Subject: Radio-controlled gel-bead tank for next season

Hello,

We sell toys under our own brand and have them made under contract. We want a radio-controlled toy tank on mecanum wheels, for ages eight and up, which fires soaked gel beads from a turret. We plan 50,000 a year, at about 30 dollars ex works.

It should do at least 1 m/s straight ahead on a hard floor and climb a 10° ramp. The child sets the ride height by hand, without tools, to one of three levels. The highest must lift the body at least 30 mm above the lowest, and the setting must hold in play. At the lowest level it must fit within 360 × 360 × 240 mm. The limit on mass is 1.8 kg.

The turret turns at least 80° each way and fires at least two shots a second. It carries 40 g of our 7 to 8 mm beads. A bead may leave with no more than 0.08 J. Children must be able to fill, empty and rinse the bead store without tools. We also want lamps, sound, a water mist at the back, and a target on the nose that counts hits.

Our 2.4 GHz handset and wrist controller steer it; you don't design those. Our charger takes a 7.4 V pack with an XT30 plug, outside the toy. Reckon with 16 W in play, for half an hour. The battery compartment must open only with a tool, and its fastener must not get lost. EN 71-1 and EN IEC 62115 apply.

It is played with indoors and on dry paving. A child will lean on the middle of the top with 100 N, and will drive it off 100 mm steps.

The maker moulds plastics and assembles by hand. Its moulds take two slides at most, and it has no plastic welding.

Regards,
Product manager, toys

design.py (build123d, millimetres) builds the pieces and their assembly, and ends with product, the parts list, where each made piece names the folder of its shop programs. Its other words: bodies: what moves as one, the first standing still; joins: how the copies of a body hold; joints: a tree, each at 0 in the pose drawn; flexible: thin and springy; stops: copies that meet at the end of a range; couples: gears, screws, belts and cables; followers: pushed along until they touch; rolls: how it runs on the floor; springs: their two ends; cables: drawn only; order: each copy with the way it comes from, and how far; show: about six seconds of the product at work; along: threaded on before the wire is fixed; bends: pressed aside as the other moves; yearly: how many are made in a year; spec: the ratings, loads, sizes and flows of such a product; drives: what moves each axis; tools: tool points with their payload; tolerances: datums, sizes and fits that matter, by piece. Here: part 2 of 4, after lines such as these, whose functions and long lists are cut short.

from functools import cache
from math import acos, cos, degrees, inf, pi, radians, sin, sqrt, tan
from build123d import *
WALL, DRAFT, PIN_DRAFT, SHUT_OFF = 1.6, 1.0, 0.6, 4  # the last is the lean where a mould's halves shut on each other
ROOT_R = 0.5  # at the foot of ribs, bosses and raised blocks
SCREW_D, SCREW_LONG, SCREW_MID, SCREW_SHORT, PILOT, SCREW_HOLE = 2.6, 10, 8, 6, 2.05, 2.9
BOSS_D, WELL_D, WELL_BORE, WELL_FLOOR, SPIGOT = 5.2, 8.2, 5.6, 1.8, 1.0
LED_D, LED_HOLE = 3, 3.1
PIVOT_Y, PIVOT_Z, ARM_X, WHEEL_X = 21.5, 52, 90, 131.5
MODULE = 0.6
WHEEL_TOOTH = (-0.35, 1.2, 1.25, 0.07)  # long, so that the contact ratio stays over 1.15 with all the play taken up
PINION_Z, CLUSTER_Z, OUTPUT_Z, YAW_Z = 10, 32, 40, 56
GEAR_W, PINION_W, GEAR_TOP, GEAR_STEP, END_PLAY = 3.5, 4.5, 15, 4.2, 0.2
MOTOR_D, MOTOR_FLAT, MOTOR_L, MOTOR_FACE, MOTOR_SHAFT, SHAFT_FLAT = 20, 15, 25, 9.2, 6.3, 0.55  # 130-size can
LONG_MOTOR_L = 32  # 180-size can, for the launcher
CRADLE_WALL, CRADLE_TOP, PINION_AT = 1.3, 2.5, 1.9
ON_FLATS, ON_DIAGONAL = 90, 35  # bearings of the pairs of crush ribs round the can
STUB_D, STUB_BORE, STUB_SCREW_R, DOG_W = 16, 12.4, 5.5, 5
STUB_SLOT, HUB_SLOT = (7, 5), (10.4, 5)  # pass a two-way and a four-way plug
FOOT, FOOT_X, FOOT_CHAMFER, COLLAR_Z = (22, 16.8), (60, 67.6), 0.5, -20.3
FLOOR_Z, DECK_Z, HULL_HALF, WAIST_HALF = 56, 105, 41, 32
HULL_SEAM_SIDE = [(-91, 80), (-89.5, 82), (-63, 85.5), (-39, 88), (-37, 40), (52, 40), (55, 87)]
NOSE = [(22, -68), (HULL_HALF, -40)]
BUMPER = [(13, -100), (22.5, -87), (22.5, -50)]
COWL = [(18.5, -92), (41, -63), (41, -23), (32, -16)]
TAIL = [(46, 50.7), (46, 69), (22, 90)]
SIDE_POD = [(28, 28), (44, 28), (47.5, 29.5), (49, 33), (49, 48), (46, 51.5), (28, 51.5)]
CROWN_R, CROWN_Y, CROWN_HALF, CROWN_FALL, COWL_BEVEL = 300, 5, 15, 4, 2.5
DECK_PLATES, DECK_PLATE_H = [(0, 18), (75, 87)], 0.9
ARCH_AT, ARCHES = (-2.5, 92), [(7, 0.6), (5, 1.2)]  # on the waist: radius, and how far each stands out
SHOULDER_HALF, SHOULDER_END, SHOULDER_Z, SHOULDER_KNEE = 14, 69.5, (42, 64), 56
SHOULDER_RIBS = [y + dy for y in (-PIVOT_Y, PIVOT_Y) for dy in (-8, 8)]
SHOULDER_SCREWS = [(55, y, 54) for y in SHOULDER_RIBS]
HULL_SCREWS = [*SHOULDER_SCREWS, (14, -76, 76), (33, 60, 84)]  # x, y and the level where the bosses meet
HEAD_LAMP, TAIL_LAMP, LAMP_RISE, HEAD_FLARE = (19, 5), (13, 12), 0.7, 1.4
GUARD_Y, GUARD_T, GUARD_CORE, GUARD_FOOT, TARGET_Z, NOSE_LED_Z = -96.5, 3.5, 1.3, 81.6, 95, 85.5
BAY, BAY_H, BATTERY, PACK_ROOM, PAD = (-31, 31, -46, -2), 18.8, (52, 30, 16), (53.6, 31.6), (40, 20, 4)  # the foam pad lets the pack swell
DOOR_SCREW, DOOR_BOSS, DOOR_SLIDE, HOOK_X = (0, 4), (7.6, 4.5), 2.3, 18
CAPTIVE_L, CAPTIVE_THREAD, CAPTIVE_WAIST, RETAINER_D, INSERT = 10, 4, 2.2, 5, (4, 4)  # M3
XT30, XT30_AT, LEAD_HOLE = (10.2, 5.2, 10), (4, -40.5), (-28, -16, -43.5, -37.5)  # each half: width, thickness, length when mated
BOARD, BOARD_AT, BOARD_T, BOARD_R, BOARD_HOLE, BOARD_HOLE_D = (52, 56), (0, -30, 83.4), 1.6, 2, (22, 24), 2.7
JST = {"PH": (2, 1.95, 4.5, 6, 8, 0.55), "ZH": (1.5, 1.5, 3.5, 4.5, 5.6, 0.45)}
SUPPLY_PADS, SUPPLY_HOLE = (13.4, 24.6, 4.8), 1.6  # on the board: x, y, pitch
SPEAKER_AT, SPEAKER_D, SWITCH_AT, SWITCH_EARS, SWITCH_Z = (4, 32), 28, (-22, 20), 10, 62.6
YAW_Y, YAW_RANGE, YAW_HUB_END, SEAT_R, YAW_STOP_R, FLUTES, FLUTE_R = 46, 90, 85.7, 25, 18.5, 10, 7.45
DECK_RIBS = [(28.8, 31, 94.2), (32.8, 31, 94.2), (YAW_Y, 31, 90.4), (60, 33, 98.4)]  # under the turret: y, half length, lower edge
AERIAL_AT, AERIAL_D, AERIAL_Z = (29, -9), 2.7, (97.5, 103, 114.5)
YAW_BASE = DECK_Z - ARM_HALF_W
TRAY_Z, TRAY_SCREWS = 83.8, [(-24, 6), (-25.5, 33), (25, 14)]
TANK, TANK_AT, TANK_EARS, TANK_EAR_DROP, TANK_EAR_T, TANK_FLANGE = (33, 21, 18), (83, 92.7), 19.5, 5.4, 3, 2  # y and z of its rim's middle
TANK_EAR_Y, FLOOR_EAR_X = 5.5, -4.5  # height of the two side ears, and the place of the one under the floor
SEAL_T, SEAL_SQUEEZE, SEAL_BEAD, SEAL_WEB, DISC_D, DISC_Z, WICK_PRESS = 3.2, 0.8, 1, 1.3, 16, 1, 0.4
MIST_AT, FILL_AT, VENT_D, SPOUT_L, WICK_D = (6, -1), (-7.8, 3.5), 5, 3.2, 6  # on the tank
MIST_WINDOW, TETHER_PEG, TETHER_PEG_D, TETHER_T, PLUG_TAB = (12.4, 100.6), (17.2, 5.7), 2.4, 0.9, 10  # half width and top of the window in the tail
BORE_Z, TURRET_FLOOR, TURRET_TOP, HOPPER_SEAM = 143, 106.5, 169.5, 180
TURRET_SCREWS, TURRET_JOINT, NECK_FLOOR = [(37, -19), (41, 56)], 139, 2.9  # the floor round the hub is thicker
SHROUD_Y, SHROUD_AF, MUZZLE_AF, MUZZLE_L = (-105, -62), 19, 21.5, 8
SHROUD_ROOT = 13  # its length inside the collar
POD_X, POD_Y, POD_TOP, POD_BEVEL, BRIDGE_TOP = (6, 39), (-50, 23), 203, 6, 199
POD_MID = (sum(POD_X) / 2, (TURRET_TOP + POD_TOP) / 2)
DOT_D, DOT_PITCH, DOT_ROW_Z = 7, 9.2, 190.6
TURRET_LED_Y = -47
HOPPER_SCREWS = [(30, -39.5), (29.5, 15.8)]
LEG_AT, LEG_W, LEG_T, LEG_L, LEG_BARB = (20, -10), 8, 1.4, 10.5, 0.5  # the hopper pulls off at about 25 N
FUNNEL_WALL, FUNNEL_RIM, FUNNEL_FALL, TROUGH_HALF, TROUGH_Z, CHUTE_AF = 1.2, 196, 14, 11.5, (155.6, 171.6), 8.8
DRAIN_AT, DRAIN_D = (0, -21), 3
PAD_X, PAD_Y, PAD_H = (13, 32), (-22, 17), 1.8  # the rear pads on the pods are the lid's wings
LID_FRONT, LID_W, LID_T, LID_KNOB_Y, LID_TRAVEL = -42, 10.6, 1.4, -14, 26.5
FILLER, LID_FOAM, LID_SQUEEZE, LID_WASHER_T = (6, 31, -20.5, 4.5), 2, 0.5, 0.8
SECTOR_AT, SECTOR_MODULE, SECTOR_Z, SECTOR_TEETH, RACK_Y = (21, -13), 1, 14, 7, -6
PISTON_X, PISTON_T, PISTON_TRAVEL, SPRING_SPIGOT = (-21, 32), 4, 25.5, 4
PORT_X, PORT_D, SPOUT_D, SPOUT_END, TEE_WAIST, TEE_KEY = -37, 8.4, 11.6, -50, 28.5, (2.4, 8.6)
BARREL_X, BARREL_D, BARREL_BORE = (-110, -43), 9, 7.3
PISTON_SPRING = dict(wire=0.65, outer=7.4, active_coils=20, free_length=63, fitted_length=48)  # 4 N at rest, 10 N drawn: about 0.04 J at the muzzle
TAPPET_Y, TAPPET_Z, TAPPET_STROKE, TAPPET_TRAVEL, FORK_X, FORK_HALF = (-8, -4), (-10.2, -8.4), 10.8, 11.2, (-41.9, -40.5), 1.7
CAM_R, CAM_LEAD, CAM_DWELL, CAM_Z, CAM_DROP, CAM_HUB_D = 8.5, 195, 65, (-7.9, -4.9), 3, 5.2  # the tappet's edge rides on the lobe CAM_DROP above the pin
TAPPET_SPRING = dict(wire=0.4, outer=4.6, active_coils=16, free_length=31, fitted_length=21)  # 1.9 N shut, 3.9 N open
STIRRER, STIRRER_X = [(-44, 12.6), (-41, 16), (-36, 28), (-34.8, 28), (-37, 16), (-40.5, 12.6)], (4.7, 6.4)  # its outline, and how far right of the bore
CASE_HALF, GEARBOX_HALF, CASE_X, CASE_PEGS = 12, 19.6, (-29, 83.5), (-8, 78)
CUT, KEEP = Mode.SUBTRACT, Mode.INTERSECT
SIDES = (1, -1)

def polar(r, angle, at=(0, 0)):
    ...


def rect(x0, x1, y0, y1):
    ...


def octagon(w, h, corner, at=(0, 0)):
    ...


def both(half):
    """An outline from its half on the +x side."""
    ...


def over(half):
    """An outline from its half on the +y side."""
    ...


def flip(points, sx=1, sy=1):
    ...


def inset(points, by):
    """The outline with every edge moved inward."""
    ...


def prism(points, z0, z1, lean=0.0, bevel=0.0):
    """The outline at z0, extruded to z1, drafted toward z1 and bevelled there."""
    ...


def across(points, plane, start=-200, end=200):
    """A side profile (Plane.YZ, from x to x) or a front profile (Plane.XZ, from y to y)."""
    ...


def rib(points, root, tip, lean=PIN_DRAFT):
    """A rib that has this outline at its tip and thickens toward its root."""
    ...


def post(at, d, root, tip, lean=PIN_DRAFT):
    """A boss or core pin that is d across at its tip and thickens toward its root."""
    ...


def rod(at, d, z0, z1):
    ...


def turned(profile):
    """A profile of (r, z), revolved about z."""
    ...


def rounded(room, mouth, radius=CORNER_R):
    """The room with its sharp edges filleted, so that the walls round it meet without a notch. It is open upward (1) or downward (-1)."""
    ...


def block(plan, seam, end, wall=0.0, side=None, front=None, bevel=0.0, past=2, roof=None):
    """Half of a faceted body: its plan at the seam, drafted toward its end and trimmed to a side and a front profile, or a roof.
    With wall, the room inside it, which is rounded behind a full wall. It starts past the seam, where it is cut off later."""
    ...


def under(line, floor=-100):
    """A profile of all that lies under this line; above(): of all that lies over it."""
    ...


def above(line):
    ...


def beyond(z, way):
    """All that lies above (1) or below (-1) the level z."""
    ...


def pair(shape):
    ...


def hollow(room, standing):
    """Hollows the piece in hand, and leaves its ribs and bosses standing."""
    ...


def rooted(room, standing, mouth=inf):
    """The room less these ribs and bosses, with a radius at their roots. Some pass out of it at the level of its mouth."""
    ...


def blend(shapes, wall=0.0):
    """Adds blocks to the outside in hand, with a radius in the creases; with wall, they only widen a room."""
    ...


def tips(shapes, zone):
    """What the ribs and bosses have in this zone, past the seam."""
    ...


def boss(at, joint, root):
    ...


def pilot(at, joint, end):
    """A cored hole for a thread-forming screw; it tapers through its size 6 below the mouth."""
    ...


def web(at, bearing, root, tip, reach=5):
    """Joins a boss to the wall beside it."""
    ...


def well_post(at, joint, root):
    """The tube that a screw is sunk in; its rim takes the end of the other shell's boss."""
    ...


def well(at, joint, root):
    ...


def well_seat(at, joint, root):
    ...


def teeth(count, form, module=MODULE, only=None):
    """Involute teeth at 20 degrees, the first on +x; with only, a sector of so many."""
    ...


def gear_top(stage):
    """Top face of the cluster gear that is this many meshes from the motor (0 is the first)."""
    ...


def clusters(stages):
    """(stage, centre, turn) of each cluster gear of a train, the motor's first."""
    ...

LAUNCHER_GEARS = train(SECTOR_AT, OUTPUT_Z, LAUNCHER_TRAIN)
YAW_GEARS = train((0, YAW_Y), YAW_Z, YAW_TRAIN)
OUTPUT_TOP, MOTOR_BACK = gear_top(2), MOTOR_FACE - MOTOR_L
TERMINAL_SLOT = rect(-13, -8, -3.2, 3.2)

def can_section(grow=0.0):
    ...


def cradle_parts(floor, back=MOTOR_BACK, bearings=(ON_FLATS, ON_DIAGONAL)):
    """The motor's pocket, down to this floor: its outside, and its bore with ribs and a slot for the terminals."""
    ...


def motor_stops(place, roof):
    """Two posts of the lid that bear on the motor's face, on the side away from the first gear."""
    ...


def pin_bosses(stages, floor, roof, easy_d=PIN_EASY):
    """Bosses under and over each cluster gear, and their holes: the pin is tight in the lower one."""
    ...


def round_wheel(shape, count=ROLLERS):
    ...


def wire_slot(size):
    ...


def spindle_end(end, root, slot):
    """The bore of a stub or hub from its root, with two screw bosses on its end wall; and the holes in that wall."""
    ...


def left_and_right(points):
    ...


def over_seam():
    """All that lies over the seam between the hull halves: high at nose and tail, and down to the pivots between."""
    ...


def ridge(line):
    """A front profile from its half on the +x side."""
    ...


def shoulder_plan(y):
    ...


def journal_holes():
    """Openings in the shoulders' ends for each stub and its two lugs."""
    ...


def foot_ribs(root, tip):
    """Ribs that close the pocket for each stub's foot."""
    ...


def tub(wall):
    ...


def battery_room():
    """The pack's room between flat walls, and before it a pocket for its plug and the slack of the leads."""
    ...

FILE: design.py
def hook_slots():
    """Slots in the bay's front wall for the door's hooks; they lean 4 degrees, where the mould's halves shut."""
    return [rib(rect(s * HOOK_X - 3.3, s * HOOK_X + 3.3, BAY[2] - 3, BAY[2] + 0.3), FLOOR_Z + BAY_H + WALL + 1, FLOOR_Z + WALL, 4) for s in SIDES]


def door_recess(grow=0.0):
    """Takes the door's boss, and lets it slide off the hooks."""
    d, (x, y) = DOOR_BOSS[0] + 0.5 + 2 * grow, DOOR_SCREW
    return rib(octagon(d, d + DOOR_SLIDE, 0.29 * d, (x, y + DOOR_SLIDE / 2)), FLOOR_Z, FLOOR_Z + DOOR_BOSS[1] + grow)


def door_pilot():
    seat = FLOOR_Z + DOOR_BOSS[1]
    return door_recess() + rod(DOOR_SCREW, INSERT[0], seat, seat + INSERT[1]) + rod(DOOR_SCREW, 3.3, seat, seat + INSERT[1] + 0.7)


def intake():
    """The framed panel under the cowl's wing, and the skirt over it."""
    start, way = Vector(NOSE[0]), (Vector(NOSE[1]) - Vector(NOSE[0])).normalized()
    strip = lambda a, b, proud: [tuple(start + way * along + Vector(way.Y, -way.X) * out)[:2] for along, out in ((a, -0.8), (a, proud), (b, proud), (b, -0.8))]
    foot = above([(-67, 74), (-59, 66.5)])
    pads = [block(strip(*one), 64, 63, side=foot, past=26) for one in ((4.2, 31.4, 0.4), (3, 4.4, 1), (31.2, 32.6, 1))]
    return pads + [block(rect(38.1, 39.6, -60, -42), 85, 80.5, past=0.5)]


@cache
def lower_hull_skin():
    with BuildPart() as skin:
        add(tub(0))
        add(block(both([(19, -89), (40, -62.5), (40, -38.5)]), 88, 70, side=above([(y, z - 2.2) for y, z in HULL_SEAM_SIDE[1:4]])))  # closes the cowl's wings
        add([block(rect(-8, 8, -100.8, -97), 80, 69), *(shape for one in intake() for shape in pair(one))])
        add([across([(-99.7, 70), (-99.6, 67.6), (-95, 65.8), (-93, 68)], Plane.YZ, x - 1.2, x + 1.2) for x in (-11, -6.6, -2.2, 2.2, 6.6, 11)])
        add(pair(block(rect(45, 46.8, 55.5, 68), 87, 60, side=above([(54, 69), (69, 77)]))))
        add([prism(flip(rect(SHOULDER_KNEE + 1, 64, y - 11, y + 11), s), SHOULDER_Z[0] + 0.5, SHOULDER_Z[0] - 2, 10) for y in (-PIVOT_Y, PIVOT_Y)
            for s in SIDES])
        add(over_seam(), mode=CUT)
        add([cut for x, y, z in left_and_right(HULL_SCREWS) for cut in well((x, y), z, 38)], mode=CUT)
        # Battery bay, speaker grille and switch slot
        add(battery_room(), mode=CUT)
        add([door_pilot(), *(post(at, 2.4, FLOOR_Z, BOARD_AT[2] - 8.7) for at in BOARD_SCREWS[:2])], mode=CUT)
        add([rod(polar(r, 360 * k / n, SPEAKER_AT), 2, FLOOR_Z, FLOOR_Z + WALL) for r, n in ((0, 1), (4.5, 6), (9, 12)) for k in range(n)], mode=CUT)
        add(prism(octagon(5, 9, 1, SWITCH_AT), FLOOR_Z, FLOOR_Z + WALL), mode=CUT)
    return skin.part


BOARD_SCREWS = [(BOARD_AT[0] + s * BOARD_HOLE[0], BOARD_AT[1] + t * BOARD_HOLE[1]) for t in (-1, 1) for s in SIDES]
SWITCH_SCREWS = [(SWITCH_AT[0], SWITCH_AT[1] + s * SWITCH_EARS) for s in SIDES]


def socket_plan(series, ways):
    pitch, margin, width = JST[series][:3]
    half = (ways - 1) * pitch / 2 + margin
    return rect(-half, half, -width / 2, width / 2)


def make_lower_hull():
    floor, roof, screws = FLOOR_Z + WALL, FLOOR_Z + BAY_H + WALL, left_and_right(HULL_SCREWS)
    with BuildPart() as bay:
        add(prism(inset(rect(*BAY), -WALL - 1), FLOOR_Z, floor))
        blend(prism(inset(rect(*BAY), -WALL), FLOOR_Z, roof, DRAFT))
        add([door_recess(WALL), post(DOOR_SCREW, INSERT[0] + 3.6, FLOOR_Z, FLOOR_Z + DOOR_BOSS[1] + INSERT[1] + 2)])
        add([battery_room(), door_pilot()], mode=CUT)
        add(hook_slots(), mode=CUT)
        add(prism(rect(*LEAD_HOLE), roof - WALL, roof), mode=CUT)  # the supply plug passes here
    shoulder_screws = left_and_right(SHOULDER_SCREWS)
    tank_rest, rim_rest = (pair(rib(rect(9.4, 10.6, y0, y1), 60, z)) for y0, y1, z in TANK_RESTS)
    on_floor = [
        *tank_rest,
        *(boss(at, BOARD_AT[2], FLOOR_Z) for at in BOARD_SCREWS[:2]),
        *(boss(at, SWITCH_Z, FLOOR_Z) for at in SWITCH_SCREWS),
        *(well_post((x, y), z, 38) for x, y, z in screws[len(shoulder_screws) :]),
    ]
    inside = [
        bay.part,
        *(boss(at, BOARD_AT[2], roof - 1) for at in BOARD_SCREWS[2:]),
        post(SPEAKER_AT, SPEAKER_D + 2.6, FLOOR_Z, floor + 2.8) - rod(SPEAKER_AT, SPEAKER_D + 0.1, floor, floor + 3),
        *foot_ribs(40, PIVOT_Z - 0.5),
        *rim_rest,
        *(web((x, y), 90 if y in SHOULDER_RIBS[1::2] else -90, 38, z - 0.3, 5) for x, y, z in shoulder_screws),
        *(well_post((x, y), z, 38) for x, y, z in shoulder_screws),
    ]
    with BuildPart() as hull:
        add(lower_hull_skin())
        hollow(rooted(tub(WALL), on_floor), inside)
        add(tips(on_floor + inside, over_seam()))
        add([well_seat((x, y), z, 38) for x, y, z in screws] + journal_holes(), mode=CUT)
        add([pilot(at, BOARD_AT[2], roof - 0.1) for at in BOARD_SCREWS] + [pilot(at, SWITCH_Z, floor - 0.6) for at in SWITCH_SCREWS], mode=CUT)
    return hull.part


def crown(wall):
    """The deck: level behind CROWN_Y, curving down to the nose before it, and falling away to both sides, where the cowl's edge is bevelled."""
    edge = HULL_HALF - COWL_BEVEL
    level = DECK_Z - CROWN_FALL * (edge - CROWN_HALF) / (HULL_HALF - CROWN_HALF)
    section = inset(both([(50, 40), (50, level - (50 - edge)), (edge, level), (CROWN_HALF, DECK_Z)]), wall)
    with BuildPart() as body:
        with BuildSketch(Plane.XZ.offset(-CROWN_Y)) as sketch:
            Polygon(*section, align=None)
        revolve(axis=Axis((0, CROWN_Y, DECK_Z - CROWN_R), (1, 0, 0)), revolution_arc=26)
        add(across(section, Plane.XZ, CROWN_Y, 100))
    return body.part


def cap_profile(rise=0.0):
    return under([(31, 82.3 + rise), (SHOULDER_KNEE, SHOULDER_Z[1] + rise)])


def deckhouse(wall):
    with BuildPart() as body:
        for plan in (COWL, [(WAIST_HALF, -30), (WAIST_HALF, 60)]):
            add(block(both(plan), 85, 110, wall, past=24, roof=crown(wall)))
        skirt = block(both([(HULL_HALF, -38.5), (HULL_HALF, 53)]), 64, 82, wall, front=under(ridge([(29, 83), (43, 72)])))
        shoulders = [half for y in (-PIVOT_Y, PIVOT_Y) for half in pair(block(shoulder_plan(y), PIVOT_Z, 81, wall, front=cap_profile()))]
        blend([skirt, *pair(block(SIDE_POD, 64, 95, wall, bevel=1.2)), *shoulders], wall)
        add(block(both([(38, -9), (40.5, -6), (40.5, 6), (38, 9)]), 64, 80, wall, bevel=1.5))
        add(block(both(TAIL), 87, DECK_Z, wall, bevel=1.2, past=25))
    return body.part


def lamp_place(start, end, along, seam, z, tilt):
    """A frame on the inner face of the wall that rises from the line from start to end at the seam, z outward."""
    way = (Vector(end) - Vector(start)).normalized()
    out = Vector(way.Y, -way.X, 0)
    return Plane(Vector(start) + way * along - out * (WALL + 0.05) + Vector(0, 0, seam), x_dir=way, z_dir=out).location * Rot(-DRAFT, 0, 0) * Pos(0,
        z - seam) * Rot(0, 0, tilt)


HEAD_LAMP_AT = lamp_place(COWL[0], COWL[1], 17.5, 85, 86.3, 6.3)
TAIL_LAMP_AT = lamp_place(TAIL[1], TAIL[2], 9.5, 87, 93.1, 0)
TANK_FLOOR, COVER_Z = MIST_AT[1] - WICK_D / 2 - 0.05, SEAL_T - SEAL_SQUEEZE
TANK_SCREWS = [(s * TANK_EARS, TANK_EAR_Y) for s in SIDES] + [(FLOOR_EAR_X, TANK_FLOOR - WALL - 3)]
TANK_RESTS = [(TANK_AT[0] - TANK[2] + 2, TANK_AT[0] - TANK_FLANGE - 0.2, TANK_AT[1] + TANK_FLOOR - WALL - 0.05), (78, 90, TANK_AT[1] - TANK[1] / 2)]
YAW_FRAME = Pos(0, 0, YAW_BASE)
YAW_MOTOR = Pos(*YAW_GEARS[-1][0]) * Rot(0, 0, 90)
YAW_STOP_HALF = 6


def yaw_lug(angle, z0, z1):
    return prism([polar(YAW_STOP_R + r, angle + s * YAW_STOP_HALF, (0, YAW_Y)) for r, s in ((-4, 1), (-4, -1), (4, -1), (4, 1))], z0, z1)


def shoulder_cap(y):
    """The raised frame on a shoulder, with its long recess."""
    x1 = SHOULDER_END - 2
    frame = block([(x, y + dy) for x, dy in over([(42, 10.5), (x1 - 3, 10.5), (x1, 7)])], 64, 80, front=cap_profile(1.3), past=1)
    return frame - rib(rect(45, x1 - 5, y - 4, y + 4), 81, 62)


def waist_arch(r, proud):
    y, z = ARCH_AT
    outline = Plane.YZ.location * (rod(ARCH_AT, 2 * r, 0, 50) + prism(rect(y - r - 1, y + r + 1, 70, z), 0, 50))
    return block(rect(WAIST_HALF - 1, WAIST_HALF + proud, y - r, y + r), 80, z + r + 1, past=1) & outline


@cache
def upper_hull_skin():
    with BuildPart() as skin:
        add(deckhouse(0))
        add(block(both([BUMPER[0], (19.3, -91.3)]), 80, GUARD_FOOT))
        for y in (-PIVOT_Y, PIVOT_Y):
            add(pair(shoulder_cap(y)))
        add(pair(block(rect(45, 46.8, 55.5, 68), 87, 100)))
        add([shape for arch in ARCHES for shape in pair(waist_arch(*arch))])
        add([prism(octagon(24, y1 - y0, 3, (0, (y0 + y1) / 2)), DECK_Z - 0.5, DECK_Z + DECK_PLATE_H, 15) for y0, y1 in DECK_PLATES])
        add(pair(post((40, 39), 8, 94, 96, 30)))
        add(block(both([(17, 89), (15, 91.3)]), 87, 102))
        add(post((0, YAW_Y), 2 * SEAT_R + 3, DECK_Z - 2, DECK_Z, 30))
        add([yaw_lug(-90 + s * (YAW_RANGE + 2 * YAW_STOP_HALF + 0.5), DECK_Z - 0.5, TURRET_FLOOR - 0.2) for s in SIDES])
        add(over_seam(), mode=KEEP)
        add(post((0, YAW_Y), STUB_D + 0.26, DECK_Z, YAW_BASE + gear_top(3) + 0.3), mode=CUT)
        add(post(AERIAL_AT, AERIAL_D - 0.05, DECK_Z, AERIAL_Z[0]), mode=CUT)
        add(prism(rect(-9.05, 9.05, GUARD_Y - 1.55, GUARD_Y + 0.05), 80, GUARD_FOOT), mode=CUT)
        add(rib(rect(-3.6, 3.6, GUARD_Y + 1.7, -89.4), 92, 80, SHUT_OFF), mode=CUT)  # behind the target, for its leads
    return skin.part


def lamp_notch(w, h, flare=1):
    return prism(both([(w / 2 + flare, -h), (w / 2 + 0.05, h / 2 + 0.03)]), -0.4, 3)


def mist_window():
    """A notch in the tail's frame, through which the mist blows rearward and the tank is filled"""
    half, top = MIST_WINDOW
    return prism(rect(-half - 0.85, half + 0.85, 87, 94), 86, top, 3.5)


def make_upper_hull():
    roof, screws = DECK_Z - WALL, left_and_right(HULL_SCREWS)
    _, upper, _, easy = pin_bosses(YAW_GEARS, -20, 18)
    loaded = [
        post((0, YAW_Y), STUB_D + 2.6, DECK_Z, YAW_BASE + gear_top(3) + 0.3),
        *(boss((x, y), z, DECK_Z if x * x < 2000 else 70) for x, y, z in screws),
        *(rib(rect(-half, half, y - 0.7, y + 0.7), DECK_Z, tip) for y, half, tip in DECK_RIBS),
        post(AERIAL_AT, 6, DECK_Z, AERIAL_Z[0] - WALL),
    ]
    inside = [
        *(YAW_FRAME * shape for shape in upper + motor_stops(YAW_MOTOR, 18)),
        *(boss(at, TRAY_Z + WALL, DECK_Z) for at in TRAY_SCREWS),
        *(rib(flip(rect(x0, x1, y - half, y + half), s), 73, tip) for y in SHOULDER_RIBS for s in SIDES
            for x0, x1, half, tip in ((FOOT_X[0] - 1, SHOULDER_END, 1.3, PIVOT_Z + FOOT[1] / 2), (47, FOOT_X[0] - 0.8, 1.1, 55.2))),
        *foot_ribs(68, 55.4),
        *(rib(rect(-0.7, 0.7, YAW_Y, y), DECK_Z, tip + 0.3) for y, _, tip in (DECK_RIBS[0], DECK_RIBS[-1])),
    ]
    with BuildPart() as hull:
        add(upper_hull_skin())
        hollow(rooted(deckhouse(WALL), loaded), inside)
        add(tips(loaded + inside, beyond(100, -1) - over_seam()))
        add([pilot((x, y), z, end) for (x, y, z), end in zip(screws, [63.2] * 8 + [90] * 2 + [roof - 1] * 2)], mode=CUT)
        add([pilot(at, TRAY_Z + WALL, roof - 3) for at in TRAY_SCREWS], mode=CUT)
        add([YAW_FRAME * hole for hole in easy] + journal_holes() + [mist_window()], mode=CUT)
        add(pair(HEAD_LAMP_AT * lamp_notch(*HEAD_LAMP, HEAD_FLARE)) + pair(TAIL_LAMP_AT * lamp_notch(*TAIL_LAMP)), mode=CUT)
    return hull.part


def lens(w, h):
    """A pane for a notch in the hull, with a flange at each end and a socket for its lamp."""
    with BuildPart() as pane:
        add(prism(both([(w / 2 + 0.4, -h / 2), (w / 2, h / 2)]), 0, WALL + 0.2, 2))
        add(prism(rect(-w / 2 - 1.6, w / 2 + 1.6, -h / 2, h / 2 - 0.2), 0, -1.2, 2))
        add(post((0, LAMP_RISE), 5.2, 0, -5.4))
        add(rod((0, LAMP_RISE), LED_HOLE, -5.4, -0.9), mode=CUT)
    return pane.part


def make_head_lens():
    return lens(*HEAD_LAMP)


def make_tail_lens():
    return lens(*TAIL_LAMP)


def make_aerial():
    """A soft spike that bends away from a knock; the radio's own aerial is on its module."""
    r, (foot, root, tip) = AERIAL_D / 2, AERIAL_Z
    with BuildPart() as spike:
        add(turned([(0, foot), (r - 0.3, foot), (r - 0.06, foot + 0.3), (r, root), (0.7, tip - 0.4), (0.4, tip), (0, tip)]))
    return spike.part


def make_target_guard():
    """x across, y up, z forward from its back face."""
    with BuildPart() as guard:
        add(prism(both([(15, GUARD_FOOT), (19.5, 87), (19.5, 97), (14, 101), (13.5, 104), (10, 109)]), 0, GUARD_T, 3))
        add(prism(octagon(17.5, 11.5, 3, (0, TARGET_Z)), GUARD_T, GUARD_T + 1, 15))
        add(prism(rect(-9, 9, GUARD_FOOT - 4, GUARD_FOOT + 1), 0, 1.5))
        add([rib(flip(rect(9.6, 11.6, GUARD_FOOT + 0.1, 88), s), 0, GUARD_Y - COWL[0][1] + 0.15) for s in SIDES])  # buttresses on the cowl
        openings = [both([(8.6, 102.6), (8.6, 105), (7.4, 106.8)]),
            *(flip([(12.6, 85), (14.2, 85), (17.2, 88.4), (17.2, 95.8), (12.6, 99)], s) for s in SIDES)]
        add([rib(points, GUARD_T, 0, 3) for points in openings], mode=CUT)
        add(prism(octagon(22, 12, 3, (0, TARGET_Z)), 0, GUARD_CORE, 10), mode=CUT)  # cored from behind for the hit sensor
        add(prism(octagon(17, 5.4, 2, (0, NOSE_LED_Z)), GUARD_T, 1.5, 8), mode=CUT)
        add(prism(octagon(14.1, 8.1, 2, (0, TARGET_Z)), GUARD_T + 1, GUARD_T - 0.5), mode=CUT)
        add(rod((0, TARGET_Z), 3, GUARD_T - 1.1, GUARD_T), mode=CUT)  # takes the stub of the plate's gate
        add(rod((0, NOSE_LED_Z), LED_HOLE, 0, 2), mode=CUT)
    return guard.part


def make_target_plate():
    with BuildPart() as plate:
        add(prism(octagon(14, 8, 2), 0, 1.2))
        add([prism(rect(-2.2, 2.2, -0.4, 0.4), 1.2, 1.5), prism(rect(-0.4, 0.4, -2.2, 2.2), 1.2, 1.5)])
    return plate.part


def make_battery_door():
    x0, x1, y0, y1 = BAY
    with BuildPart() as door:
        add(prism(both([(x1 + 2, y0 + 0.3), (x1 + 2, y1 + 2), (10, y1 + 2), (5.5, DOOR_SCREW[1] + 8)]), FLOOR_Z, FLOOR_Z - WALL, 10))
        z = FLOOR_Z + WALL + 0.1
        hook = [(y0 + 0.3, FLOOR_Z), (y0 + 0.3, z), (y0 - 1.9, z), (y0 - 1.9, z + 0.8), (y0 - 1.2, z + 1.3), (y0 + 1.8, z + 1.3), (y0 + 1.9, FLOOR_Z)]
        add([across(hook, Plane.YZ, s * HOOK_X - 3, s * HOOK_X + 3) for s in SIDES])
        add(post(DOOR_SCREW, DOOR_BOSS[0], FLOOR_Z, FLOOR_Z + DOOR_BOSS[1]))  # the captive screw's thread drops into this
        add([post(DOOR_SCREW, RETAINER_D - 0.08, FLOOR_Z + DOOR_BOSS[1], FLOOR_Z), rod(DOOR_SCREW, 3.2, FLOOR_Z - WALL, FLOOR_Z)], mode=CUT)
    return door.part


def make_main_board():
    with BuildPart() as board:
        with BuildSketch():
            RectangleRounded(*BOARD, BOARD_R)
            with GridLocations(2 * BOARD_HOLE[0], 2 * BOARD_HOLE[1], 2, 2):
                Circle(BOARD_HOLE_D / 2, mode=CUT)
            with Locations(SUPPLY_PADS[:2]), GridLocations(SUPPLY_PADS[2], 0, 2, 1):
                Circle(SUPPLY_HOLE / 2, mode=CUT)
        extrude(amount=BOARD_T)
    return board.part


# ---- Yaw drive and mist unit
TRAY_FLOOR = MOTOR_BACK - 2.4


def tray_cup():
    """The hollow of the motor's cup; it grips the can by its flats, one of which faces the first gear.
    The slot for the terminals is flared, where the mould's halves shut."""
    return YAW_FRAME * YAW_MOTOR * (cradle_parts(TRAY_FLOOR, bearings=(ON_FLATS,))[1] + rib(TERMINAL_SLOT, CRADLE_TOP, MOTOR_BACK, 3))

def make_yaw_tray():
    top = TRAY_Z + WALL
    lower, _, tight, _ = pin_bosses(YAW_GEARS, top - YAW_BASE - 1, 20)
    last = clusters(YAW_GEARS)[-1][1]
    with BuildPart() as tray:
        add(prism([(-29, 1.5), (-20, 1.5), (-18, 8), (0, 8), (3, 1.5), (29, 1.5), (29, 27), (-21, 37), (-29, 37)], top, TRAY_Z, 3))
        add(rod((0, YAW_Y), MODULE * YAW_Z + 1.3, TRAY_Z, top), mode=CUT)  # lets the yaw gear pass
        place = Pos(0, 0, top) * YAW_MOTOR
        extrude(place * Rot(180, 0, 0) * can_section(CRADLE_WALL + 0.6), top - YAW_BASE - TRAY_FLOOR + WALL, taper=DRAFT)
        extrude(place * can_section(CRADLE_WALL + 0.6), YAW_BASE + CRADLE_TOP - top, taper=DRAFT)
        fillet([edge for side in tray.faces().sort_by(SortBy.AREA)[-2:] for edge in side.inner_wires().edges()], ROOT_R)  # round the cup
        add([YAW_FRAME * shape for shape in lower[:-1]] + [post(last, 4.2, top - 1, TRAY_Z - 3.6)])
        add([tray_cup(), *(YAW_FRAME * hole for hole in tight), *(rod(at, SCREW_HOLE, TRAY_Z, top) for at in TRAY_SCREWS)], mode=CUT)
    return tray.part


def make_yaw_gear():
    """The noses of two thin beams lie in flutes of the turret's hub, and click over at about 0.15 N m."""
    beam, half, nose = STUB_D / 2 + 0.3, 10.3, FLUTE_R + 0.05
    with BuildPart() as gear:
        extrude(teeth(YAW_Z, WHEEL_TOOTH), -GEAR_W)
        add(rod((0, 0), STUB_D + 0.2, -GEAR_W, 0), mode=CUT)
        for s in SIDES:
            add([prism(flip(rect(x, x + 1.1, -half, half), s), -GEAR_W, 0) for x in (beam - 1.1, beam + 1)], mode=CUT)
            add(prism(flip(over([(beam, beam - nose), (nose + 0.1, 0.1)]), s), -GEAR_W, 0))
    return gear.part


def make_turret_retainer():
    with BuildPart() as disc:
        with BuildSketch():
            Circle(12)
            Polygon(*wire_slot(HUB_SLOT), align=None, mode=CUT)
            with PolarLocations(STUB_SCREW_R, 2, 90):
                Circle(SCREW_HOLE / 2, mode=CUT)
        extrude(amount=-WELL_FLOOR)
    return disc.part


def tank_plan():
    w, h = TANK[0] / 2, TANK[1] / 2
    return both([(w - 2, TANK_FLOOR - WALL), (w, TANK_FLOOR - WALL + 2), (w, h - 4), (w - 4, h)])


def tank_room():
    return prism(inset(tank_plan(), WALL), 0, WALL - TANK[2], DRAFT)


def tank_ears(top, bottom, lean=2):
    return [Pos(*at) * Rot(0, 0, bearing) * prism(rect(-6, 3, -3.4, 3.4), top, bottom, lean) for at, bearing in zip(TANK_SCREWS, (0, 180, -90))]


def tank_flange(top, bottom):
    """It is notched over the floor's ear, for the cover's boss."""
    notch = rect(FLOOR_EAR_X - 3.8, FLOOR_EAR_X + 3.8, -TANK[1], TANK_FLOOR - WALL)
    return prism(octagon(*TANK[:2], 4), bottom, top) - prism(notch, bottom, top)


def make_mist_tank():
    """z = 0 at its rim, which faces rearward; y up. A slit ring presses the seal onto the disc; the wick lies on the floor, in a socket."""
    end, (x, y) = WALL - TANK[2], MIST_AT
    with BuildPart() as tank:
        add([prism(tank_plan(), 0, -TANK[2], DRAFT), tank_flange(0, -TANK_FLANGE), *tank_ears(-TANK_EAR_DROP, -TANK_EAR_DROP - TANK_EAR_T)])
        bores = [post(MIST_AT, 10.4, 1, end + 2), post(MIST_AT, WICK_D + 0.1, 1, end), rib(rect(x - 9, x, TANK_FLOOR - 1, TANK_FLOOR + 1.5), 1, end)]
        hollow(tank_room(), [post(MIST_AT, 13, end - 1, 0) - bores])
        add([rod(at, SCREW_HOLE, -TANK_EAR_DROP - TANK_EAR_T, -TANK_EAR_DROP) for at in TANK_SCREWS], mode=CUT)
    return tank.part


def make_mist_cover():
    """In the tank's frame: the outlet and the filler, and a broad rim that stiffens it and stands against the hull round the window."""
    back, half = COVER_Z + WALL, MIST_WINDOW[0] + 0.2
    rim, top = rect(-half, half, -5.9, MIST_WINDOW[1] - TANK_AT[1]), back + TETHER_T + 0.1
    with BuildPart() as cover:
        add([prism(octagon(2 * TANK_EARS + BOSS_D + 0.4, TANK[1], 3), COVER_Z, back), rod(TANK_SCREWS[-1], BOSS_D + 0.4, COVER_Z, back)])
        add(prism(octagon(2 * TANK_EARS + 3, TANK[1] - 1, 2), back, top))
        add([prism(rim, back, top), prism(rect(0, TETHER_PEG[0], TETHER_PEG[1] - 1.4, TETHER_PEG[1] + 1.4), back, top), rod(TETHER_PEG, 5.6, back, top)], mode=CUT)
        add([rod(TETHER_PEG, TETHER_PEG_D, back, top), post(FILL_AT, 7.2, COVER_Z, COVER_Z - SPOUT_L), *(boss(at, -TANK_EAR_DROP, COVER_Z) for at in TANK_SCREWS)])
        add([post(MIST_AT, VENT_D, back, COVER_Z, 25), post(FILL_AT, VENT_D, back, COVER_Z - SPOUT_L),
            *(pilot(at, -TANK_EAR_DROP, COVER_Z) for at in TANK_SCREWS)], mode=CUT)
    return cover.part


def make_mist_seal():
    """The cover presses it only at the disc and on a narrow bead, which runs over the tank's wall."""
    outer, inner = (prism(inset(tank_plan(), (WALL + s * SEAL_BEAD) / 2), 0, SEAL_T) for s in (-1, 1))
    with BuildPart() as seal:
        add([tank_flange(SEAL_T - SEAL_BEAD, 0), outer - inner])
        add([rod(MIST_AT, DISC_D, SEAL_WEB, SEAL_T), rod(MIST_AT, WICK_D, 0, SEAL_T), rod(FILL_AT, 6.6, 0, SEAL_T)], mode=CUT)
        add(prism(rect(MIST_AT[0] - 0.65, MIST_AT[0] + 0.65, -TANK[1], 0), SEAL_WEB, SEAL_T), mode=CUT)  # the disc's leads lie in this slit, on the dry side
    return seal.part


def make_fill_plug():
    """With a tab to pull, a tether whose eye the hull shuts in, and a breather hole, too fine for the water to run out."""
    (x, y), r = (peg - at for peg, at in zip(TETHER_PEG, FILL_AT)), VENT_D / 2 + 0.17
    with BuildPart() as plug:
        with BuildSketch():
            Polygon(*rect(0, x, y - 1.2, y + 1.2), align=None)
            with Locations((x, y)):
                Circle(2.6)
                Circle(TETHER_PEG_D / 2 - 0.04, mode=CUT)
        extrude(amount=TETHER_T)
        add(turned([(0.5, 1.4), (3.9, 1.4), (4.1, 0), (r, 0), (r - 0.05, -3.4), (2, -4.2), (1.2, -4.2), (1.3, -0.4), (0.5, -0.4)]))
        add(prism(rect(-3, 3, -2.6, -0.9), 1.4, 1.4 + PLUG_TAB, DRAFT))
    return plug.part


# ======== Turret. Each row: plan, lowest and highest level, side profile under and over the seam, front profile under and over it
TURRET_ROWS = {
    "body": (both([(40, -38), (44.5, -30), (44.5, 66)]), 121, 158, [(-50, 138), (-24, 120)], [(-40, 151), (-28, 159), (34, 159), (46, 150)],
        ridge([(40, 120), (46, 126)]), ridge([(38, 159), (46, 152)])),
    "breech": (both([(12, -51), (17, -46), (17, -10)]), 121, TURRET_TOP, [(-52, 132), (-26, 120)], None, None, None),
    "collar": (both([(12.5, SHROUD_Y[1]), (12.5, -44)]), 131.5, 154.5, None, None, ridge([(5, 130.5), (14, 139.5)]), ridge([(5, 155.5), (14, 146.5)])),
    "seat": (both([(16, -30), (27, -18), (27, 20), (23, 24.5)]), None, TURRET_TOP, None, None, None, None),  # under the hopper
    "brow": (both([(22, -40), (30, -32), (30, 0)]), None, 164, None, None, None, ridge([(25, 165), (31, 160)])),
    "yoke": (both([(38, -13), (38, 10)]), None, 167.5, None, None, None, ridge([(33, 168.5), (39, 163.5)])),
    "flanks": (both([(50, 13), (50, 33), (44, 43)]), 122.5, 149.5, [(33, 121), (44, 126)], [(33, 150.5), (44, 144.5)], ridge([(45, 121.5), (51, 126)]),
        ridge([(44, 150.5), (51, 146)])),
    "hips": (both([(44, 41), (49.5, 46), (52, 65), (43, 73)]), 119, 150.5, None, None, None, None),
    "rear box": (both([(52.5, 67), (52.5, 82), (42, 90)]), 126, 152, [(82, 125), (91, 131)], [(82, 153), (91, 148)], None, ridge([(47, 153), (53.5, 148.5)])),
    "spine": (both([(24, 15), (24, 80), (16, 87)]), None, 162, None, [(36, 163), (88, 153)], None, ridge([(19, 163), (25, 158)])),
    "neck": (both([(18, -1), (35, 27), (35, 65), (26, 75.5)]), TURRET_FLOOR, None, [(-1, 114.5), (23.5, TURRET_FLOOR - 1)], None, None, None),
    "nape": (both([(20, 70), (20, 78.5)]), 114, None, None, None, None, None),
}
TURRET_SIDE_ROWS = {
    "prongs": ([(27, -53), (39, -52), (45, -45), (45, -20), (27, -20)], 121, 158, [(-54, 140.5), (-24, 120)], [(-54, 148), (-33, 153), (-27, 159)],
        [(40, 120), (46, 126)], [(38, 159), (46, 152)]),
    "cheeks": ([(38, -26), (56, -16), (56, 9), (38, 15)], 128, 152, None, [(-27, 146), (-17, 151), (8, 153)], [(44, 127), (57, 135)], [(45, 153), (57, 146)]),
}
TURRET_RAISED = {1: ("breech", "seat", "brow", "yoke", "spine", "prongs", "cover"), -1: ("hips", "rear box", "neck", "nape", "cheeks")}  # blended at their feet
REAR_COVER = both([(39, 43), (45, 49), (45, 81)])


def rear_cover(plan, wall=0.0, rise=0.0):
    return block(plan, BORE_Z, 170, wall, side=under([(42, 159 + rise), (48, 164 + rise), (83, 158 + rise)]),
        front=under(ridge([(35, 167 + rise), (47, 156 + rise)])))


def turret_half(way, wall):
    """The upper (1) or lower (-1) half of the turret's outside; with wall, its room."""
    trim, blocks = under if way > 0 else above, {}
    for name, row in (TURRET_ROWS | TURRET_SIDE_ROWS).items():
        end, side, front = row[1 + (way > 0) :: 2]
        if wall and end == TURRET_FLOOR:
            end += NECK_FLOOR - wall
        if end:
            shape = block(row[0], BORE_Z, end, wall, side and trim(side), front and trim(front))
            blocks[name] = pair(shape) if name in TURRET_SIDE_ROWS else [shape]
    if way > 0:
        blocks["cover"] = [rear_cover(REAR_COVER, wall)]
    raised = [] if wall else [shape for name in TURRET_RAISED[way] for shape in blocks.pop(name)]
    with BuildPart() as body:
        for shapes in blocks.values():
            add(shapes)
        if raised:
            blend(raised)
    return body.part


def turret_trim(way):
    """Raised on the upper (1) or lower (-1) shell: the collar's rim, and the ledge across the breech."""
    trim, pick = (under if way > 0 else above), lambda low, high: high if way > 0 else low
    rim = block(both([(13.2, SHROUD_Y[1]), (13.2, SHROUD_Y[1] + 1.8)]), BORE_Z, BORE_Z + way * 12.2,
        front=trim(ridge([(5.3, BORE_Z + way * 13.2), (14.7, BORE_Z + way * 3.8)])))
    ledge = block(both([(13, -52.2), (17.6, -47), (17.6, -44)]), BORE_Z, pick(135, 154), side=trim(pick([(-53, 138), (-49, 134)], [(-53, 151), (-49, 155)])))
    return [rim, ledge]


def cheek_straps():
    return [shape for y in (-15.5, 5.5) for shape in pair(block(rect(47, 56.6, y, y + 3), BORE_Z + 1, 152.6, front=under([(45, 153.8), (57, 146.8)]), past=1))]


def prong_recesses():
    slope = [(y, z + 0.7) for y, z in TURRET_SIDE_ROWS["prongs"][3]]
    return pair(rib(rect(30, 40, -46, -36), 120, 140) - across(above(slope), Plane.YZ))


def saddles(root):
    """Ribs that take the pegs of the launcher case, and those behind the shroud's flange and round its root"""
    ribs = [rib(flip(rect(CASE_HALF + 0.3, CASE_HALF + 1.9, y - 4.5, y + 4.5), s), root, BORE_Z) for y in CASE_PEGS for s in SIDES]
    return ribs + [rib(rect(-13, 13, SHROUD_Y[1] + y, SHROUD_Y[1] + y + 1.3), BORE_Z + (11 if root > BORE_Z else -11), BORE_Z)
        for y in (3.8, SHROUD_ROOT - 1.9)]


def turret_seats():
    pegs = [Plane.YZ.location * rod((y, BORE_Z), 5.15, -CASE_HALF - 3, CASE_HALF + 3) for y in CASE_PEGS]
    return pegs + [collar_mouth()]


def collar_mouth():
    mouth = both([(4.4, -9.6), (9.6, -4.4), (9.85, 0), (9.6, 4.4), (4.4, 9.6)])
    return across([(x, z + BORE_Z) for x, z in mouth], Plane.XZ, SHROUD_Y[1] - 2, SHROUD_Y[1] + SHROUD_ROOT + 0.5)


YAW_AXIS = Pos(0, YAW_Y)


@cache
def lower_turret_skin():
    with BuildPart() as skin:
        add([turret_half(-1, 0), *turret_trim(-1)])
        add([beyond(BORE_Z, 1), *prong_recesses()], mode=CUT)
        add(YAW_AXIS * turned([(SEAT_R - 1.6, TURRET_FLOOR + 0.5), (SEAT_R - 1.4, DECK_Z), (SEAT_R - 0.2, DECK_Z), (SEAT_R, TURRET_FLOOR + 0.5)]))
        add([post((0, YAW_Y), STUB_D, TURRET_FLOOR + 1, YAW_HUB_END), yaw_lug(-90, TURRET_FLOOR + 0.5, DECK_Z + 0.2)])
        flute = rib([(FLUTE_R, 0), (FLUTE_R + 1, -1), (FLUTE_R + 1, 1)], YAW_HUB_END, YAW_BASE + gear_top(3) + END_PLAY)
        add([YAW_AXIS * one for one in round_wheel(flute, FLUTES)], mode=CUT)
        add([YAW_AXIS * hole for hole in spindle_end(YAW_HUB_END, 110, HUB_SLOT)[1]], mode=CUT)
        add([cut for at in left_and_right(TURRET_SCREWS) for cut in well(at, TURRET_JOINT, 112)], mode=CUT)
        add(rod(DRAIN_AT, DRAIN_D, 120, 121 + WALL), mode=CUT)  # lets out what drips from the feed port
    return skin.part


def make_lower_turret_shell():
    screws = left_and_right(TURRET_SCREWS)
    with BuildPart() as shell:
        add(lower_turret_skin())
        neck = [*(rib(flip(rect(GEARBOX_HALF + 0.9, 36, 29.3, 30.7), s), TURRET_FLOOR, 116) for s in SIDES),
            rib(rect(-45, 45, -3.6, -2.4), 121, 124.4)]  # the last is a dam, which keeps water from the hub
        hollow(rooted(turret_half(-1, WALL), neck + [well_post(at, TURRET_JOINT, 112) for at in screws]), saddles(105))
        add([YAW_AXIS * spindle_end(YAW_HUB_END, 110, HUB_SLOT)[0], *turret_seats(), *(well_seat(at, TURRET_JOINT, 112) for at in screws)], mode=CUT)
    return shell.part


def trough_hole(z0, z1):
    """Lets the funnel's trough through the hopper's floor and the turret's roof."""
    return prism(rect(-TROUGH_HALF - 0.3, TROUGH_HALF + 0.3, PORT_X - 6.4, 18.8), z0, z1)


def leg_plan(x0, x1, grow=0.0):
    return rect(LEG_AT[0] + x0, LEG_AT[0] + x1, LEG_AT[1] - LEG_W / 2 - grow, LEG_AT[1] + LEG_W / 2 + grow)


@cache
def upper_turret_skin():
    with BuildPart() as skin:
        add([turret_half(1, 0), *turret_trim(1), *cheek_straps()])
        add([rear_cover(rect(-45.8, 45.8, y, y + 4.4), rise=1) for y in (50, 56.3, 62.6, 68.9, 75.2)])
        add(beyond(BORE_Z, -1), mode=CUT)
        holes = [trough_hole(TURRET_TOP - WALL, TURRET_TOP), rod((0, TURRET_LED_Y), LED_HOLE, TURRET_TOP - WALL, TURRET_TOP)]
        add(holes + pair(prism(leg_plan(-LEG_T - LEG_BARB - 0.4, 0, 0.15), TURRET_TOP - WALL, TURRET_TOP)), mode=CUT)
    return skin.part


def make_upper_turret_shell():
    screws = left_and_right(TURRET_SCREWS)
    bosses = [boss(at, TURRET_JOINT, 168) for at in screws]
    with BuildPart() as shell:
        add(upper_turret_skin())
        catches = pair(rib(leg_plan(0.15, 1.6, 1), TURRET_TOP, TURRET_TOP - LEG_L + 0.2))  # the hopper's barbs hook under these
        *free, root_rib = saddles(171)
        hollow(rooted(turret_half(1, WALL), free + catches + bosses[:2]), [root_rib, *bosses[2:]])
        add([shape & beyond(BORE_Z, -1) for shape in bosses])
        add(turret_seats() + [pilot(at, TURRET_JOINT, 152) for at in screws], mode=CUT)
    return shell.part


SHROUD_L = SHROUD_Y[1] - SHROUD_Y[0]


def make_barrel_shroud():
    """z forward from the collar's face, y up."""
    tube = octagon(SHROUD_AF, SHROUD_AF, 5.2)
    with BuildPart() as shroud:
        add(prism(tube, -WALL - 0.2, SHROUD_L, PIN_DRAFT))
        add([prism(octagon(21, 19, 5.2), -WALL - 0.2, -WALL - 1.9, 2), prism(tube, -WALL - 1.9, -SHROUD_ROOT, PIN_DRAFT)])
        add(prism(octagon(16, 16, 4.4), SHROUD_L, SHROUD_L + 3))
        upright = Plane.ZX.location  # x along the barrel, z up
        fin = block(rect(2, SHROUD_L - 1.5, -2.4, 2.4), 8.5, 17.5, front=under([(2, 8.6), (14, 18), (SHROUD_L - 6, 18), (SHROUD_L - 1, 12)]),
            bevel=1.2, past=0.2)
        add([upright * fin] + [upright * prism(rect(x - 0.8, x + 0.8, -4, 4), 8.3, 18, 0.9, 0) & across(both([(4.4, 8), (2.9, 16.4), (1.4, 18)]),
            Plane.XY, 0, 60) for x in (21, 28, 35)])
        add([rounded(prism(inset(tube, 1.4), -SHROUD_ROOT, SHROUD_L - WALL, PIN_DRAFT), -1), post((0, 0), BARREL_D + 0.1, 0, SHROUD_L + 3)], mode=CUT)
    return shroud.part


def make_muzzle():
    with BuildPart() as muzzle:
        add(prism(octagon(MUZZLE_AF, MUZZLE_AF + 0.5, 5.6), 0, MUZZLE_L, DRAFT, 0.8))
        add(prism(octagon(16.2, 16.2, 4.45), 0, MUZZLE_L - 2, PIN_DRAFT), mode=CUT)
        add(turned([(0, 0), (4, 0), (4, MUZZLE_L - 0.7), (4.7, MUZZLE_L), (0, MUZZLE_L)]), mode=CUT)
    return muzzle.part


# ======== Hopper: the two pods and the bridge between them
POD_W, POD_H = POD_X[1] - POD_X[0], POD_TOP - TURRET_TOP
CHUTE_END = BORE_Z + SPOUT_D / 2 + 0.4


def hopper_half(way, wall):
    (x0, x1), (y0, y1) = POD_X, POD_Y
    end, trim = (POD_TOP, under) if way > 0 else (TURRET_TOP, above)
    corners = lambda a, b, z, c: trim([(a - 1, z - way * (c + 1)), (a + c + 1, z + way), (b - c - 1, z + way), (b + 1, z - way * (c + 1))])
    with BuildPart() as body:
        add(pair(block(rect(x0, x1, y0, y1), HOPPER_SEAM, end, wall, front=corners(x0, x1, end, POD_BEVEL))))
        add(block(rect(-15, 15, -45.4, 21), HOPPER_SEAM, BRIDGE_TOP if way > 0 else end, wall))
        add(pair(block(rect(x0 + 5, x1 - 5, y1 - 6, y1 + 4), HOPPER_SEAM, 197 if way > 0 else 175, wall, bevel=2)))
    return body.part


def pod_ribs(way):
    """The label plate and the ribs on each pod's side, and the ears beside its face."""
    (x0, x1), y0 = POD_X, POD_Y[0]
    spans = [(y0 + 1.5 if way > 0 else -7, -3.5), *((y, y + 3) for y in (-1.5, 3.5, 8.5))]
    ribs = [block(rect(x1 - 1, x1 + 0.8, *span), HOPPER_SEAM, 197.5 if way > 0 else 175, past=0) for span in spans]
    ears = [block(rect(x, x + 1.9, y0 - 3, y0 + 1), HOPPER_SEAM, 196 if way > 0 else 177,
        side=(under([(y0 - 4, 193.5), (y0, 197)]) if way > 0 else None), past=0) for x in (x0, x1 - 1.9)]
    return [shape for one in ribs + ears for shape in pair(one)]


def pod_mouths():
    outline = both([(POD_W / 2 - 7, -POD_H / 2 + 2.6), (POD_W / 2 - 2.6, -POD_H / 2 + 7), (POD_W / 2 - 2.3, HOPPER_SEAM - POD_MID[1]),
        (POD_W / 2 - 3.2, POD_H / 2 - 6.6), (POD_W / 2 - 7.2, POD_H / 2 - 2.6)])
    return pair(across([(x + POD_MID[0], z + POD_MID[1]) for x, z in outline], Plane.XZ, POD_Y[0] - 2, POD_Y[0] + 2.2))


FACE_Y, FACE_T = POD_Y[0] + WALL + 0.45, 1.4


def face_ribs(root, tip, end):
    return [rib(flip(rect(x - 0.7, x + 0.7, FACE_Y + 2 * FACE_T + 0.15, end), s), root, tip) for x in (POD_MID[0] - 6, POD_MID[0] + 1) for s in SIDES]


def wing_level(x):
    """The underside of the funnel's floor in a pod."""
    return TROUGH_Z[1] + (x + 1 - TROUGH_HALF) * tan(radians(FUNNEL_FALL))


def leg_face(z):
    """A point of the face that carries a leg's barb; it is drafted toward the core."""
    return LEG_AT[0] - (z - TURRET_TOP + LEG_L) * tan(radians(PIN_DRAFT)), z


def leg_taper():
    """A leg and the steel that forms its barb taper alike, so that the mould's halves shut on a slope."""
    return prism(leg_plan(-4, LEG_BARB + 1.5, 0.2), TURRET_TOP + WALL + 1, TURRET_TOP - LEG_L - 4, SHUT_OFF)


def barb_windows(tip):
    """Over each barb, for the steel that forms it."""
    return pair(leg_taper() & across([leg_face(tip), leg_face(HOPPER_SEAM), (LEG_AT[0] + 5, HOPPER_SEAM), (LEG_AT[0] + 5, tip)], Plane.XZ))


@cache
def lower_hopper_skin():
    with BuildPart() as skin:
        add([hopper_half(-1, 0), *pod_ribs(-1)])
        add(beyond(HOPPER_SEAM, 1), mode=CUT)
        add([cut for at in left_and_right(HOPPER_SCREWS) for cut in well(at, HOPPER_SEAM, TURRET_TOP - 1)], mode=CUT)
        x, catch = LEG_AT[0], TURRET_TOP - LEG_L
        leg = [leg_face(TURRET_TOP + 1), leg_face(catch + 0.3), (x + LEG_BARB + 0.1, catch - 0.3), (x + LEG_BARB + 0.1, catch - 0.7), (x - 0.3, catch - 3),
            (x - LEG_T + 0.1, catch - 3), (x - LEG_T - 0.1, TURRET_TOP + 1)]
        add(pair(across(leg, Plane.XZ) & leg_taper()))
        notches = pair(prism(rect(POD_MID[0] - 2.2, POD_MID[0] + 2.2, POD_Y[0] - 1, POD_Y[0] + 0.8), TURRET_TOP, TURRET_TOP + 1.4))
        add([trough_hole(TURRET_TOP, TURRET_TOP + WALL), *notches], mode=CUT)
    return skin.part


def make_lower_hopper_shell():
    screws = left_and_right(HOPPER_SCREWS)
    wells = [well_post(at, HOPPER_SEAM, TURRET_TOP) for at in screws]
    with BuildPart() as shell:
        add(lower_hopper_skin())
        seats = pair(rib(rect(26, 27.2, -26, 4), TURRET_TOP, wing_level(26)))  # under the funnel
        hollow(rooted(hopper_half(-1, WALL), wells + seats), face_ribs(TURRET_TOP, 177, FACE_Y + 4.5))
        add([shape & beyond(HOPPER_SEAM, 1) for shape in wells])
        add([well_seat(at, HOPPER_SEAM, TURRET_TOP) for at in screws] + pod_mouths() + barb_windows(TURRET_TOP), mode=CUT)
    return shell.part


def fillers():
    return prism(rect(*FILLER), BRIDGE_TOP - WALL, POD_TOP + 1, DRAFT)


@cache
def upper_hopper_skin():
    with BuildPart() as skin:
        add([hopper_half(1, 0), *pod_ribs(1)])
        add(pair(prism(rect(*PAD_X, -46, -27), POD_TOP - 0.5, POD_TOP + 1, 25)))
        add(beyond(HOPPER_SEAM, -1), mode=CUT)
        add(prism(rect(-2.45, 2.45, LID_KNOB_Y - 4, LID_KNOB_Y + 4 + LID_TRAVEL), BRIDGE_TOP - WALL, BRIDGE_TOP), mode=CUT)
    return skin.part


def make_upper_hopper_shell():
    screws = left_and_right(HOPPER_SCREWS)
    with BuildPart() as shell:
        add(upper_hopper_skin())
        stays = pair(rib(rect(15.8, 17.2, 16, POD_Y[1]), POD_TOP, FUNNEL_RIM))  # with the faces' ribs, these hold the funnel down
        hollow(rooted(hopper_half(1, WALL), [boss(at, HOPPER_SEAM, POD_TOP) for at in screws] + stays), face_ribs(POD_TOP, FUNNEL_RIM, FACE_Y + 7))
        add([pilot(at, HOPPER_SEAM, POD_TOP - 4) for at in screws] + pod_mouths(), mode=CUT)
        add(pair(fillers()), mode=CUT)
    return shell.part


def funnel(wall):
    """The funnel's outside; with wall, its room. Both floors fall to a trough, and that to a chute one bead wide.
    The trough's left flank is much steeper than its right, so that any arch of beads leans on the stirrer."""
    at_rim = lambda size, z: size + (FUNNEL_RIM - z) * tan(radians(DRAFT))
    (low, high), chute, rear, side = TROUGH_Z, at_rim(CHUTE_AF / 2 + FUNNEL_WALL, CHUTE_END), 18.6, POD_X[1] - 2.3
    front, trough = PORT_X - chute, at_rim(TROUGH_HALF, high)
    wings = above(ridge([(x, wing_level(x)) for x in (TROUGH_HALF - 1, side + 3)]))
    with BuildPart() as body:
        add(block(both([(19.5, front), (side, -27), (side, 2.5), (19.5, rear)]), FUNNEL_RIM, high - 3, wall, front=wings, past=0))
        add(block(rect(-trough, trough, front, rear), FUNNEL_RIM, low - 3, wall, side=above([(PORT_X + 4, low), (rear, high - 0.3)]),
            front=above([polar(15, 140, (-3.4, low)), (-3.4, low), (3.7, low), (3.7 + 11, low + 2 * 11)]), past=0))
        add(block(octagon(2 * chute, 2 * chute, 0.58 * chute, (0, PORT_X)), FUNNEL_RIM, CHUTE_END - 2 * wall, wall, past=0))
    return body.part


def stirrer_slot():
    (near, far), xs = STIRRER_X, [x for x, _ in STIRRER]
    return rib(rect(-far - 0.35, -near + 0.3, min(xs) - 2, max(xs) + TAPPET_TRAVEL + 0.4), CHUTE_END - 1, BORE_Z + STIRRER[1][1] + 2.5, 3)


@cache
def funnel_skin():
    return funnel(0) - stirrer_slot()


def make_hopper_funnel():
    with BuildPart() as tub:
        add(funnel_skin())
        add(funnel(FUNNEL_WALL), mode=CUT)
    return tub.part


DOTS = [(i * DOT_PITCH, DOT_ROW_Z - POD_MID[1] + s * DOT_PITCH / 2) for i in (-1, 0, 1) for s in SIDES]
FACE = octagon(POD_W - 4.2, POD_H - 3.5, 5.2)


def make_pod_face():
    with BuildPart() as face:
        with BuildSketch():
            Polygon(*FACE, align=None)
            with Locations(*DOTS):
                Circle(DOT_D / 2, mode=CUT)
        extrude(amount=FACE_T)
        chamfer(face.faces().sort_by(Axis.Z)[-1].outer_wire().edges(), 0.3)  # clears the pod's rounded corner
    return face.part


def make_dot_insert():
    with BuildPart() as insert:
        add(prism(FACE, 0, -FACE_T))
        add([post(at, DOT_D - 0.5, 0, FACE_T - 0.3, 8) for at in DOTS])
    return insert.part


LID_FOOT = BRIDGE_TOP - WALL + LID_SQUEEZE - LID_FOAM
LID_SEAT = ridge([(POD_X[0] + POD_BEVEL + BRIDGE_TOP - POD_TOP - 0.2, BRIDGE_TOP), (POD_X[0] + POD_BEVEL - 0.1, POD_TOP + 0.1)])


def make_hopper_lid():
    """A saddle that slides back and bares a filler in each pod. Its tongue runs in a slot, where a foam washer rubs with about 2 N and keeps it set."""
    top = BRIDGE_TOP + LID_T
    with BuildPart() as lid:
        add(prism(rect(-PAD_X[0] - 1, PAD_X[0] + 1, PAD_Y[0] - 0.1, PAD_Y[1] + 0.1), BRIDGE_TOP, POD_TOP + 1.2, DRAFT))
        add(across(inset(above(LID_SEAT), 1.1), Plane.XZ), mode=CUT)
        add(pair(prism(rect(*PAD_X, *PAD_Y), POD_TOP, POD_TOP + PAD_H, 25)))
        add(across(above(LID_SEAT), Plane.XZ), mode=KEEP)
        add(prism(rect(-LID_W / 2, LID_W / 2, LID_FRONT, PAD_Y[1] - 2), BRIDGE_TOP, top, 5))
        add(prism(rect(-3.6, 3.6, LID_KNOB_Y - 2.4, LID_KNOB_Y + 2.4), top, top + 2.4, 8))
        add(prism(rect(-2.3, 2.3, LID_KNOB_Y - 4, LID_KNOB_Y + 4), BRIDGE_TOP, BRIDGE_TOP - WALL + LID_SQUEEZE))
        add(post((0, LID_KNOB_Y), 4.1, BRIDGE_TOP - 0.5, LID_FOOT))  # the screw clamps on this, not on the foam
        add(pilot((0, LID_KNOB_Y), LID_FOOT, top + 1.4), mode=CUT)
    return lid.part


# ======== Launcher
LAUNCHER_MOTOR = Pos(*LAUNCHER_GEARS[-1][0]) * Rot(0, 0, 90)
SPRING_END = PISTON_X[1] + PISTON_SPRING["fitted_length"]
GUIDE_L = PISTON_SPRING["fitted_length"] - SPRING_SPIGOT - PISTON_TRAVEL
SECTOR_LOW, LONG_MOTOR_BACK, TAIL_HALF = -PISTON_T / 2 - 0.2, MOTOR_FACE - LONG_MOTOR_L, GEARBOX_HALF + LONG_MOTOR_L - MOTOR_L
CASE_FLOOR = WALL - TAIL_HALF - 0.5
LUG_FACE = SECTOR_AT[0] + sqrt(CAM_R**2 - CAM_DROP**2) - TAPPET_STROKE
LUG_BACK = LUG_FACE + 3
TAPPET_SEAT = LUG_BACK + TAPPET_SPRING["fitted_length"]


def along_bore(d, x0, x1):
    return Plane.YZ.location * rod((0, 0), d, x0, x1)


def case_half(way, wall):
    x0, x1 = CASE_X
    with BuildPart() as body:
        add(block([(x0, 12), (x0, -12), (-20, -18.5), (x1, -14.5), (x1, 6.5), (38, 14)], 0, way * CASE_HALF, wall))
        blend(block([(6, -1.5), (6, -28.4), (10.5, -30.3), (68, -32), (72.5, -28), (72.5, -4), (60, -1.5)], 0, way * GEARBOX_HALF, wall, bevel=1), wall)
        if way < 0:  # the motor's tail
            add(block([(51.4, -2.2), (51.4, -31.1), (67.7, -31.5), (70.2, -29), (70.2, -4.4), (60, -2.2)], 4 - GEARBOX_HALF, -TAIL_HALF, wall, past=0))
    return body.part
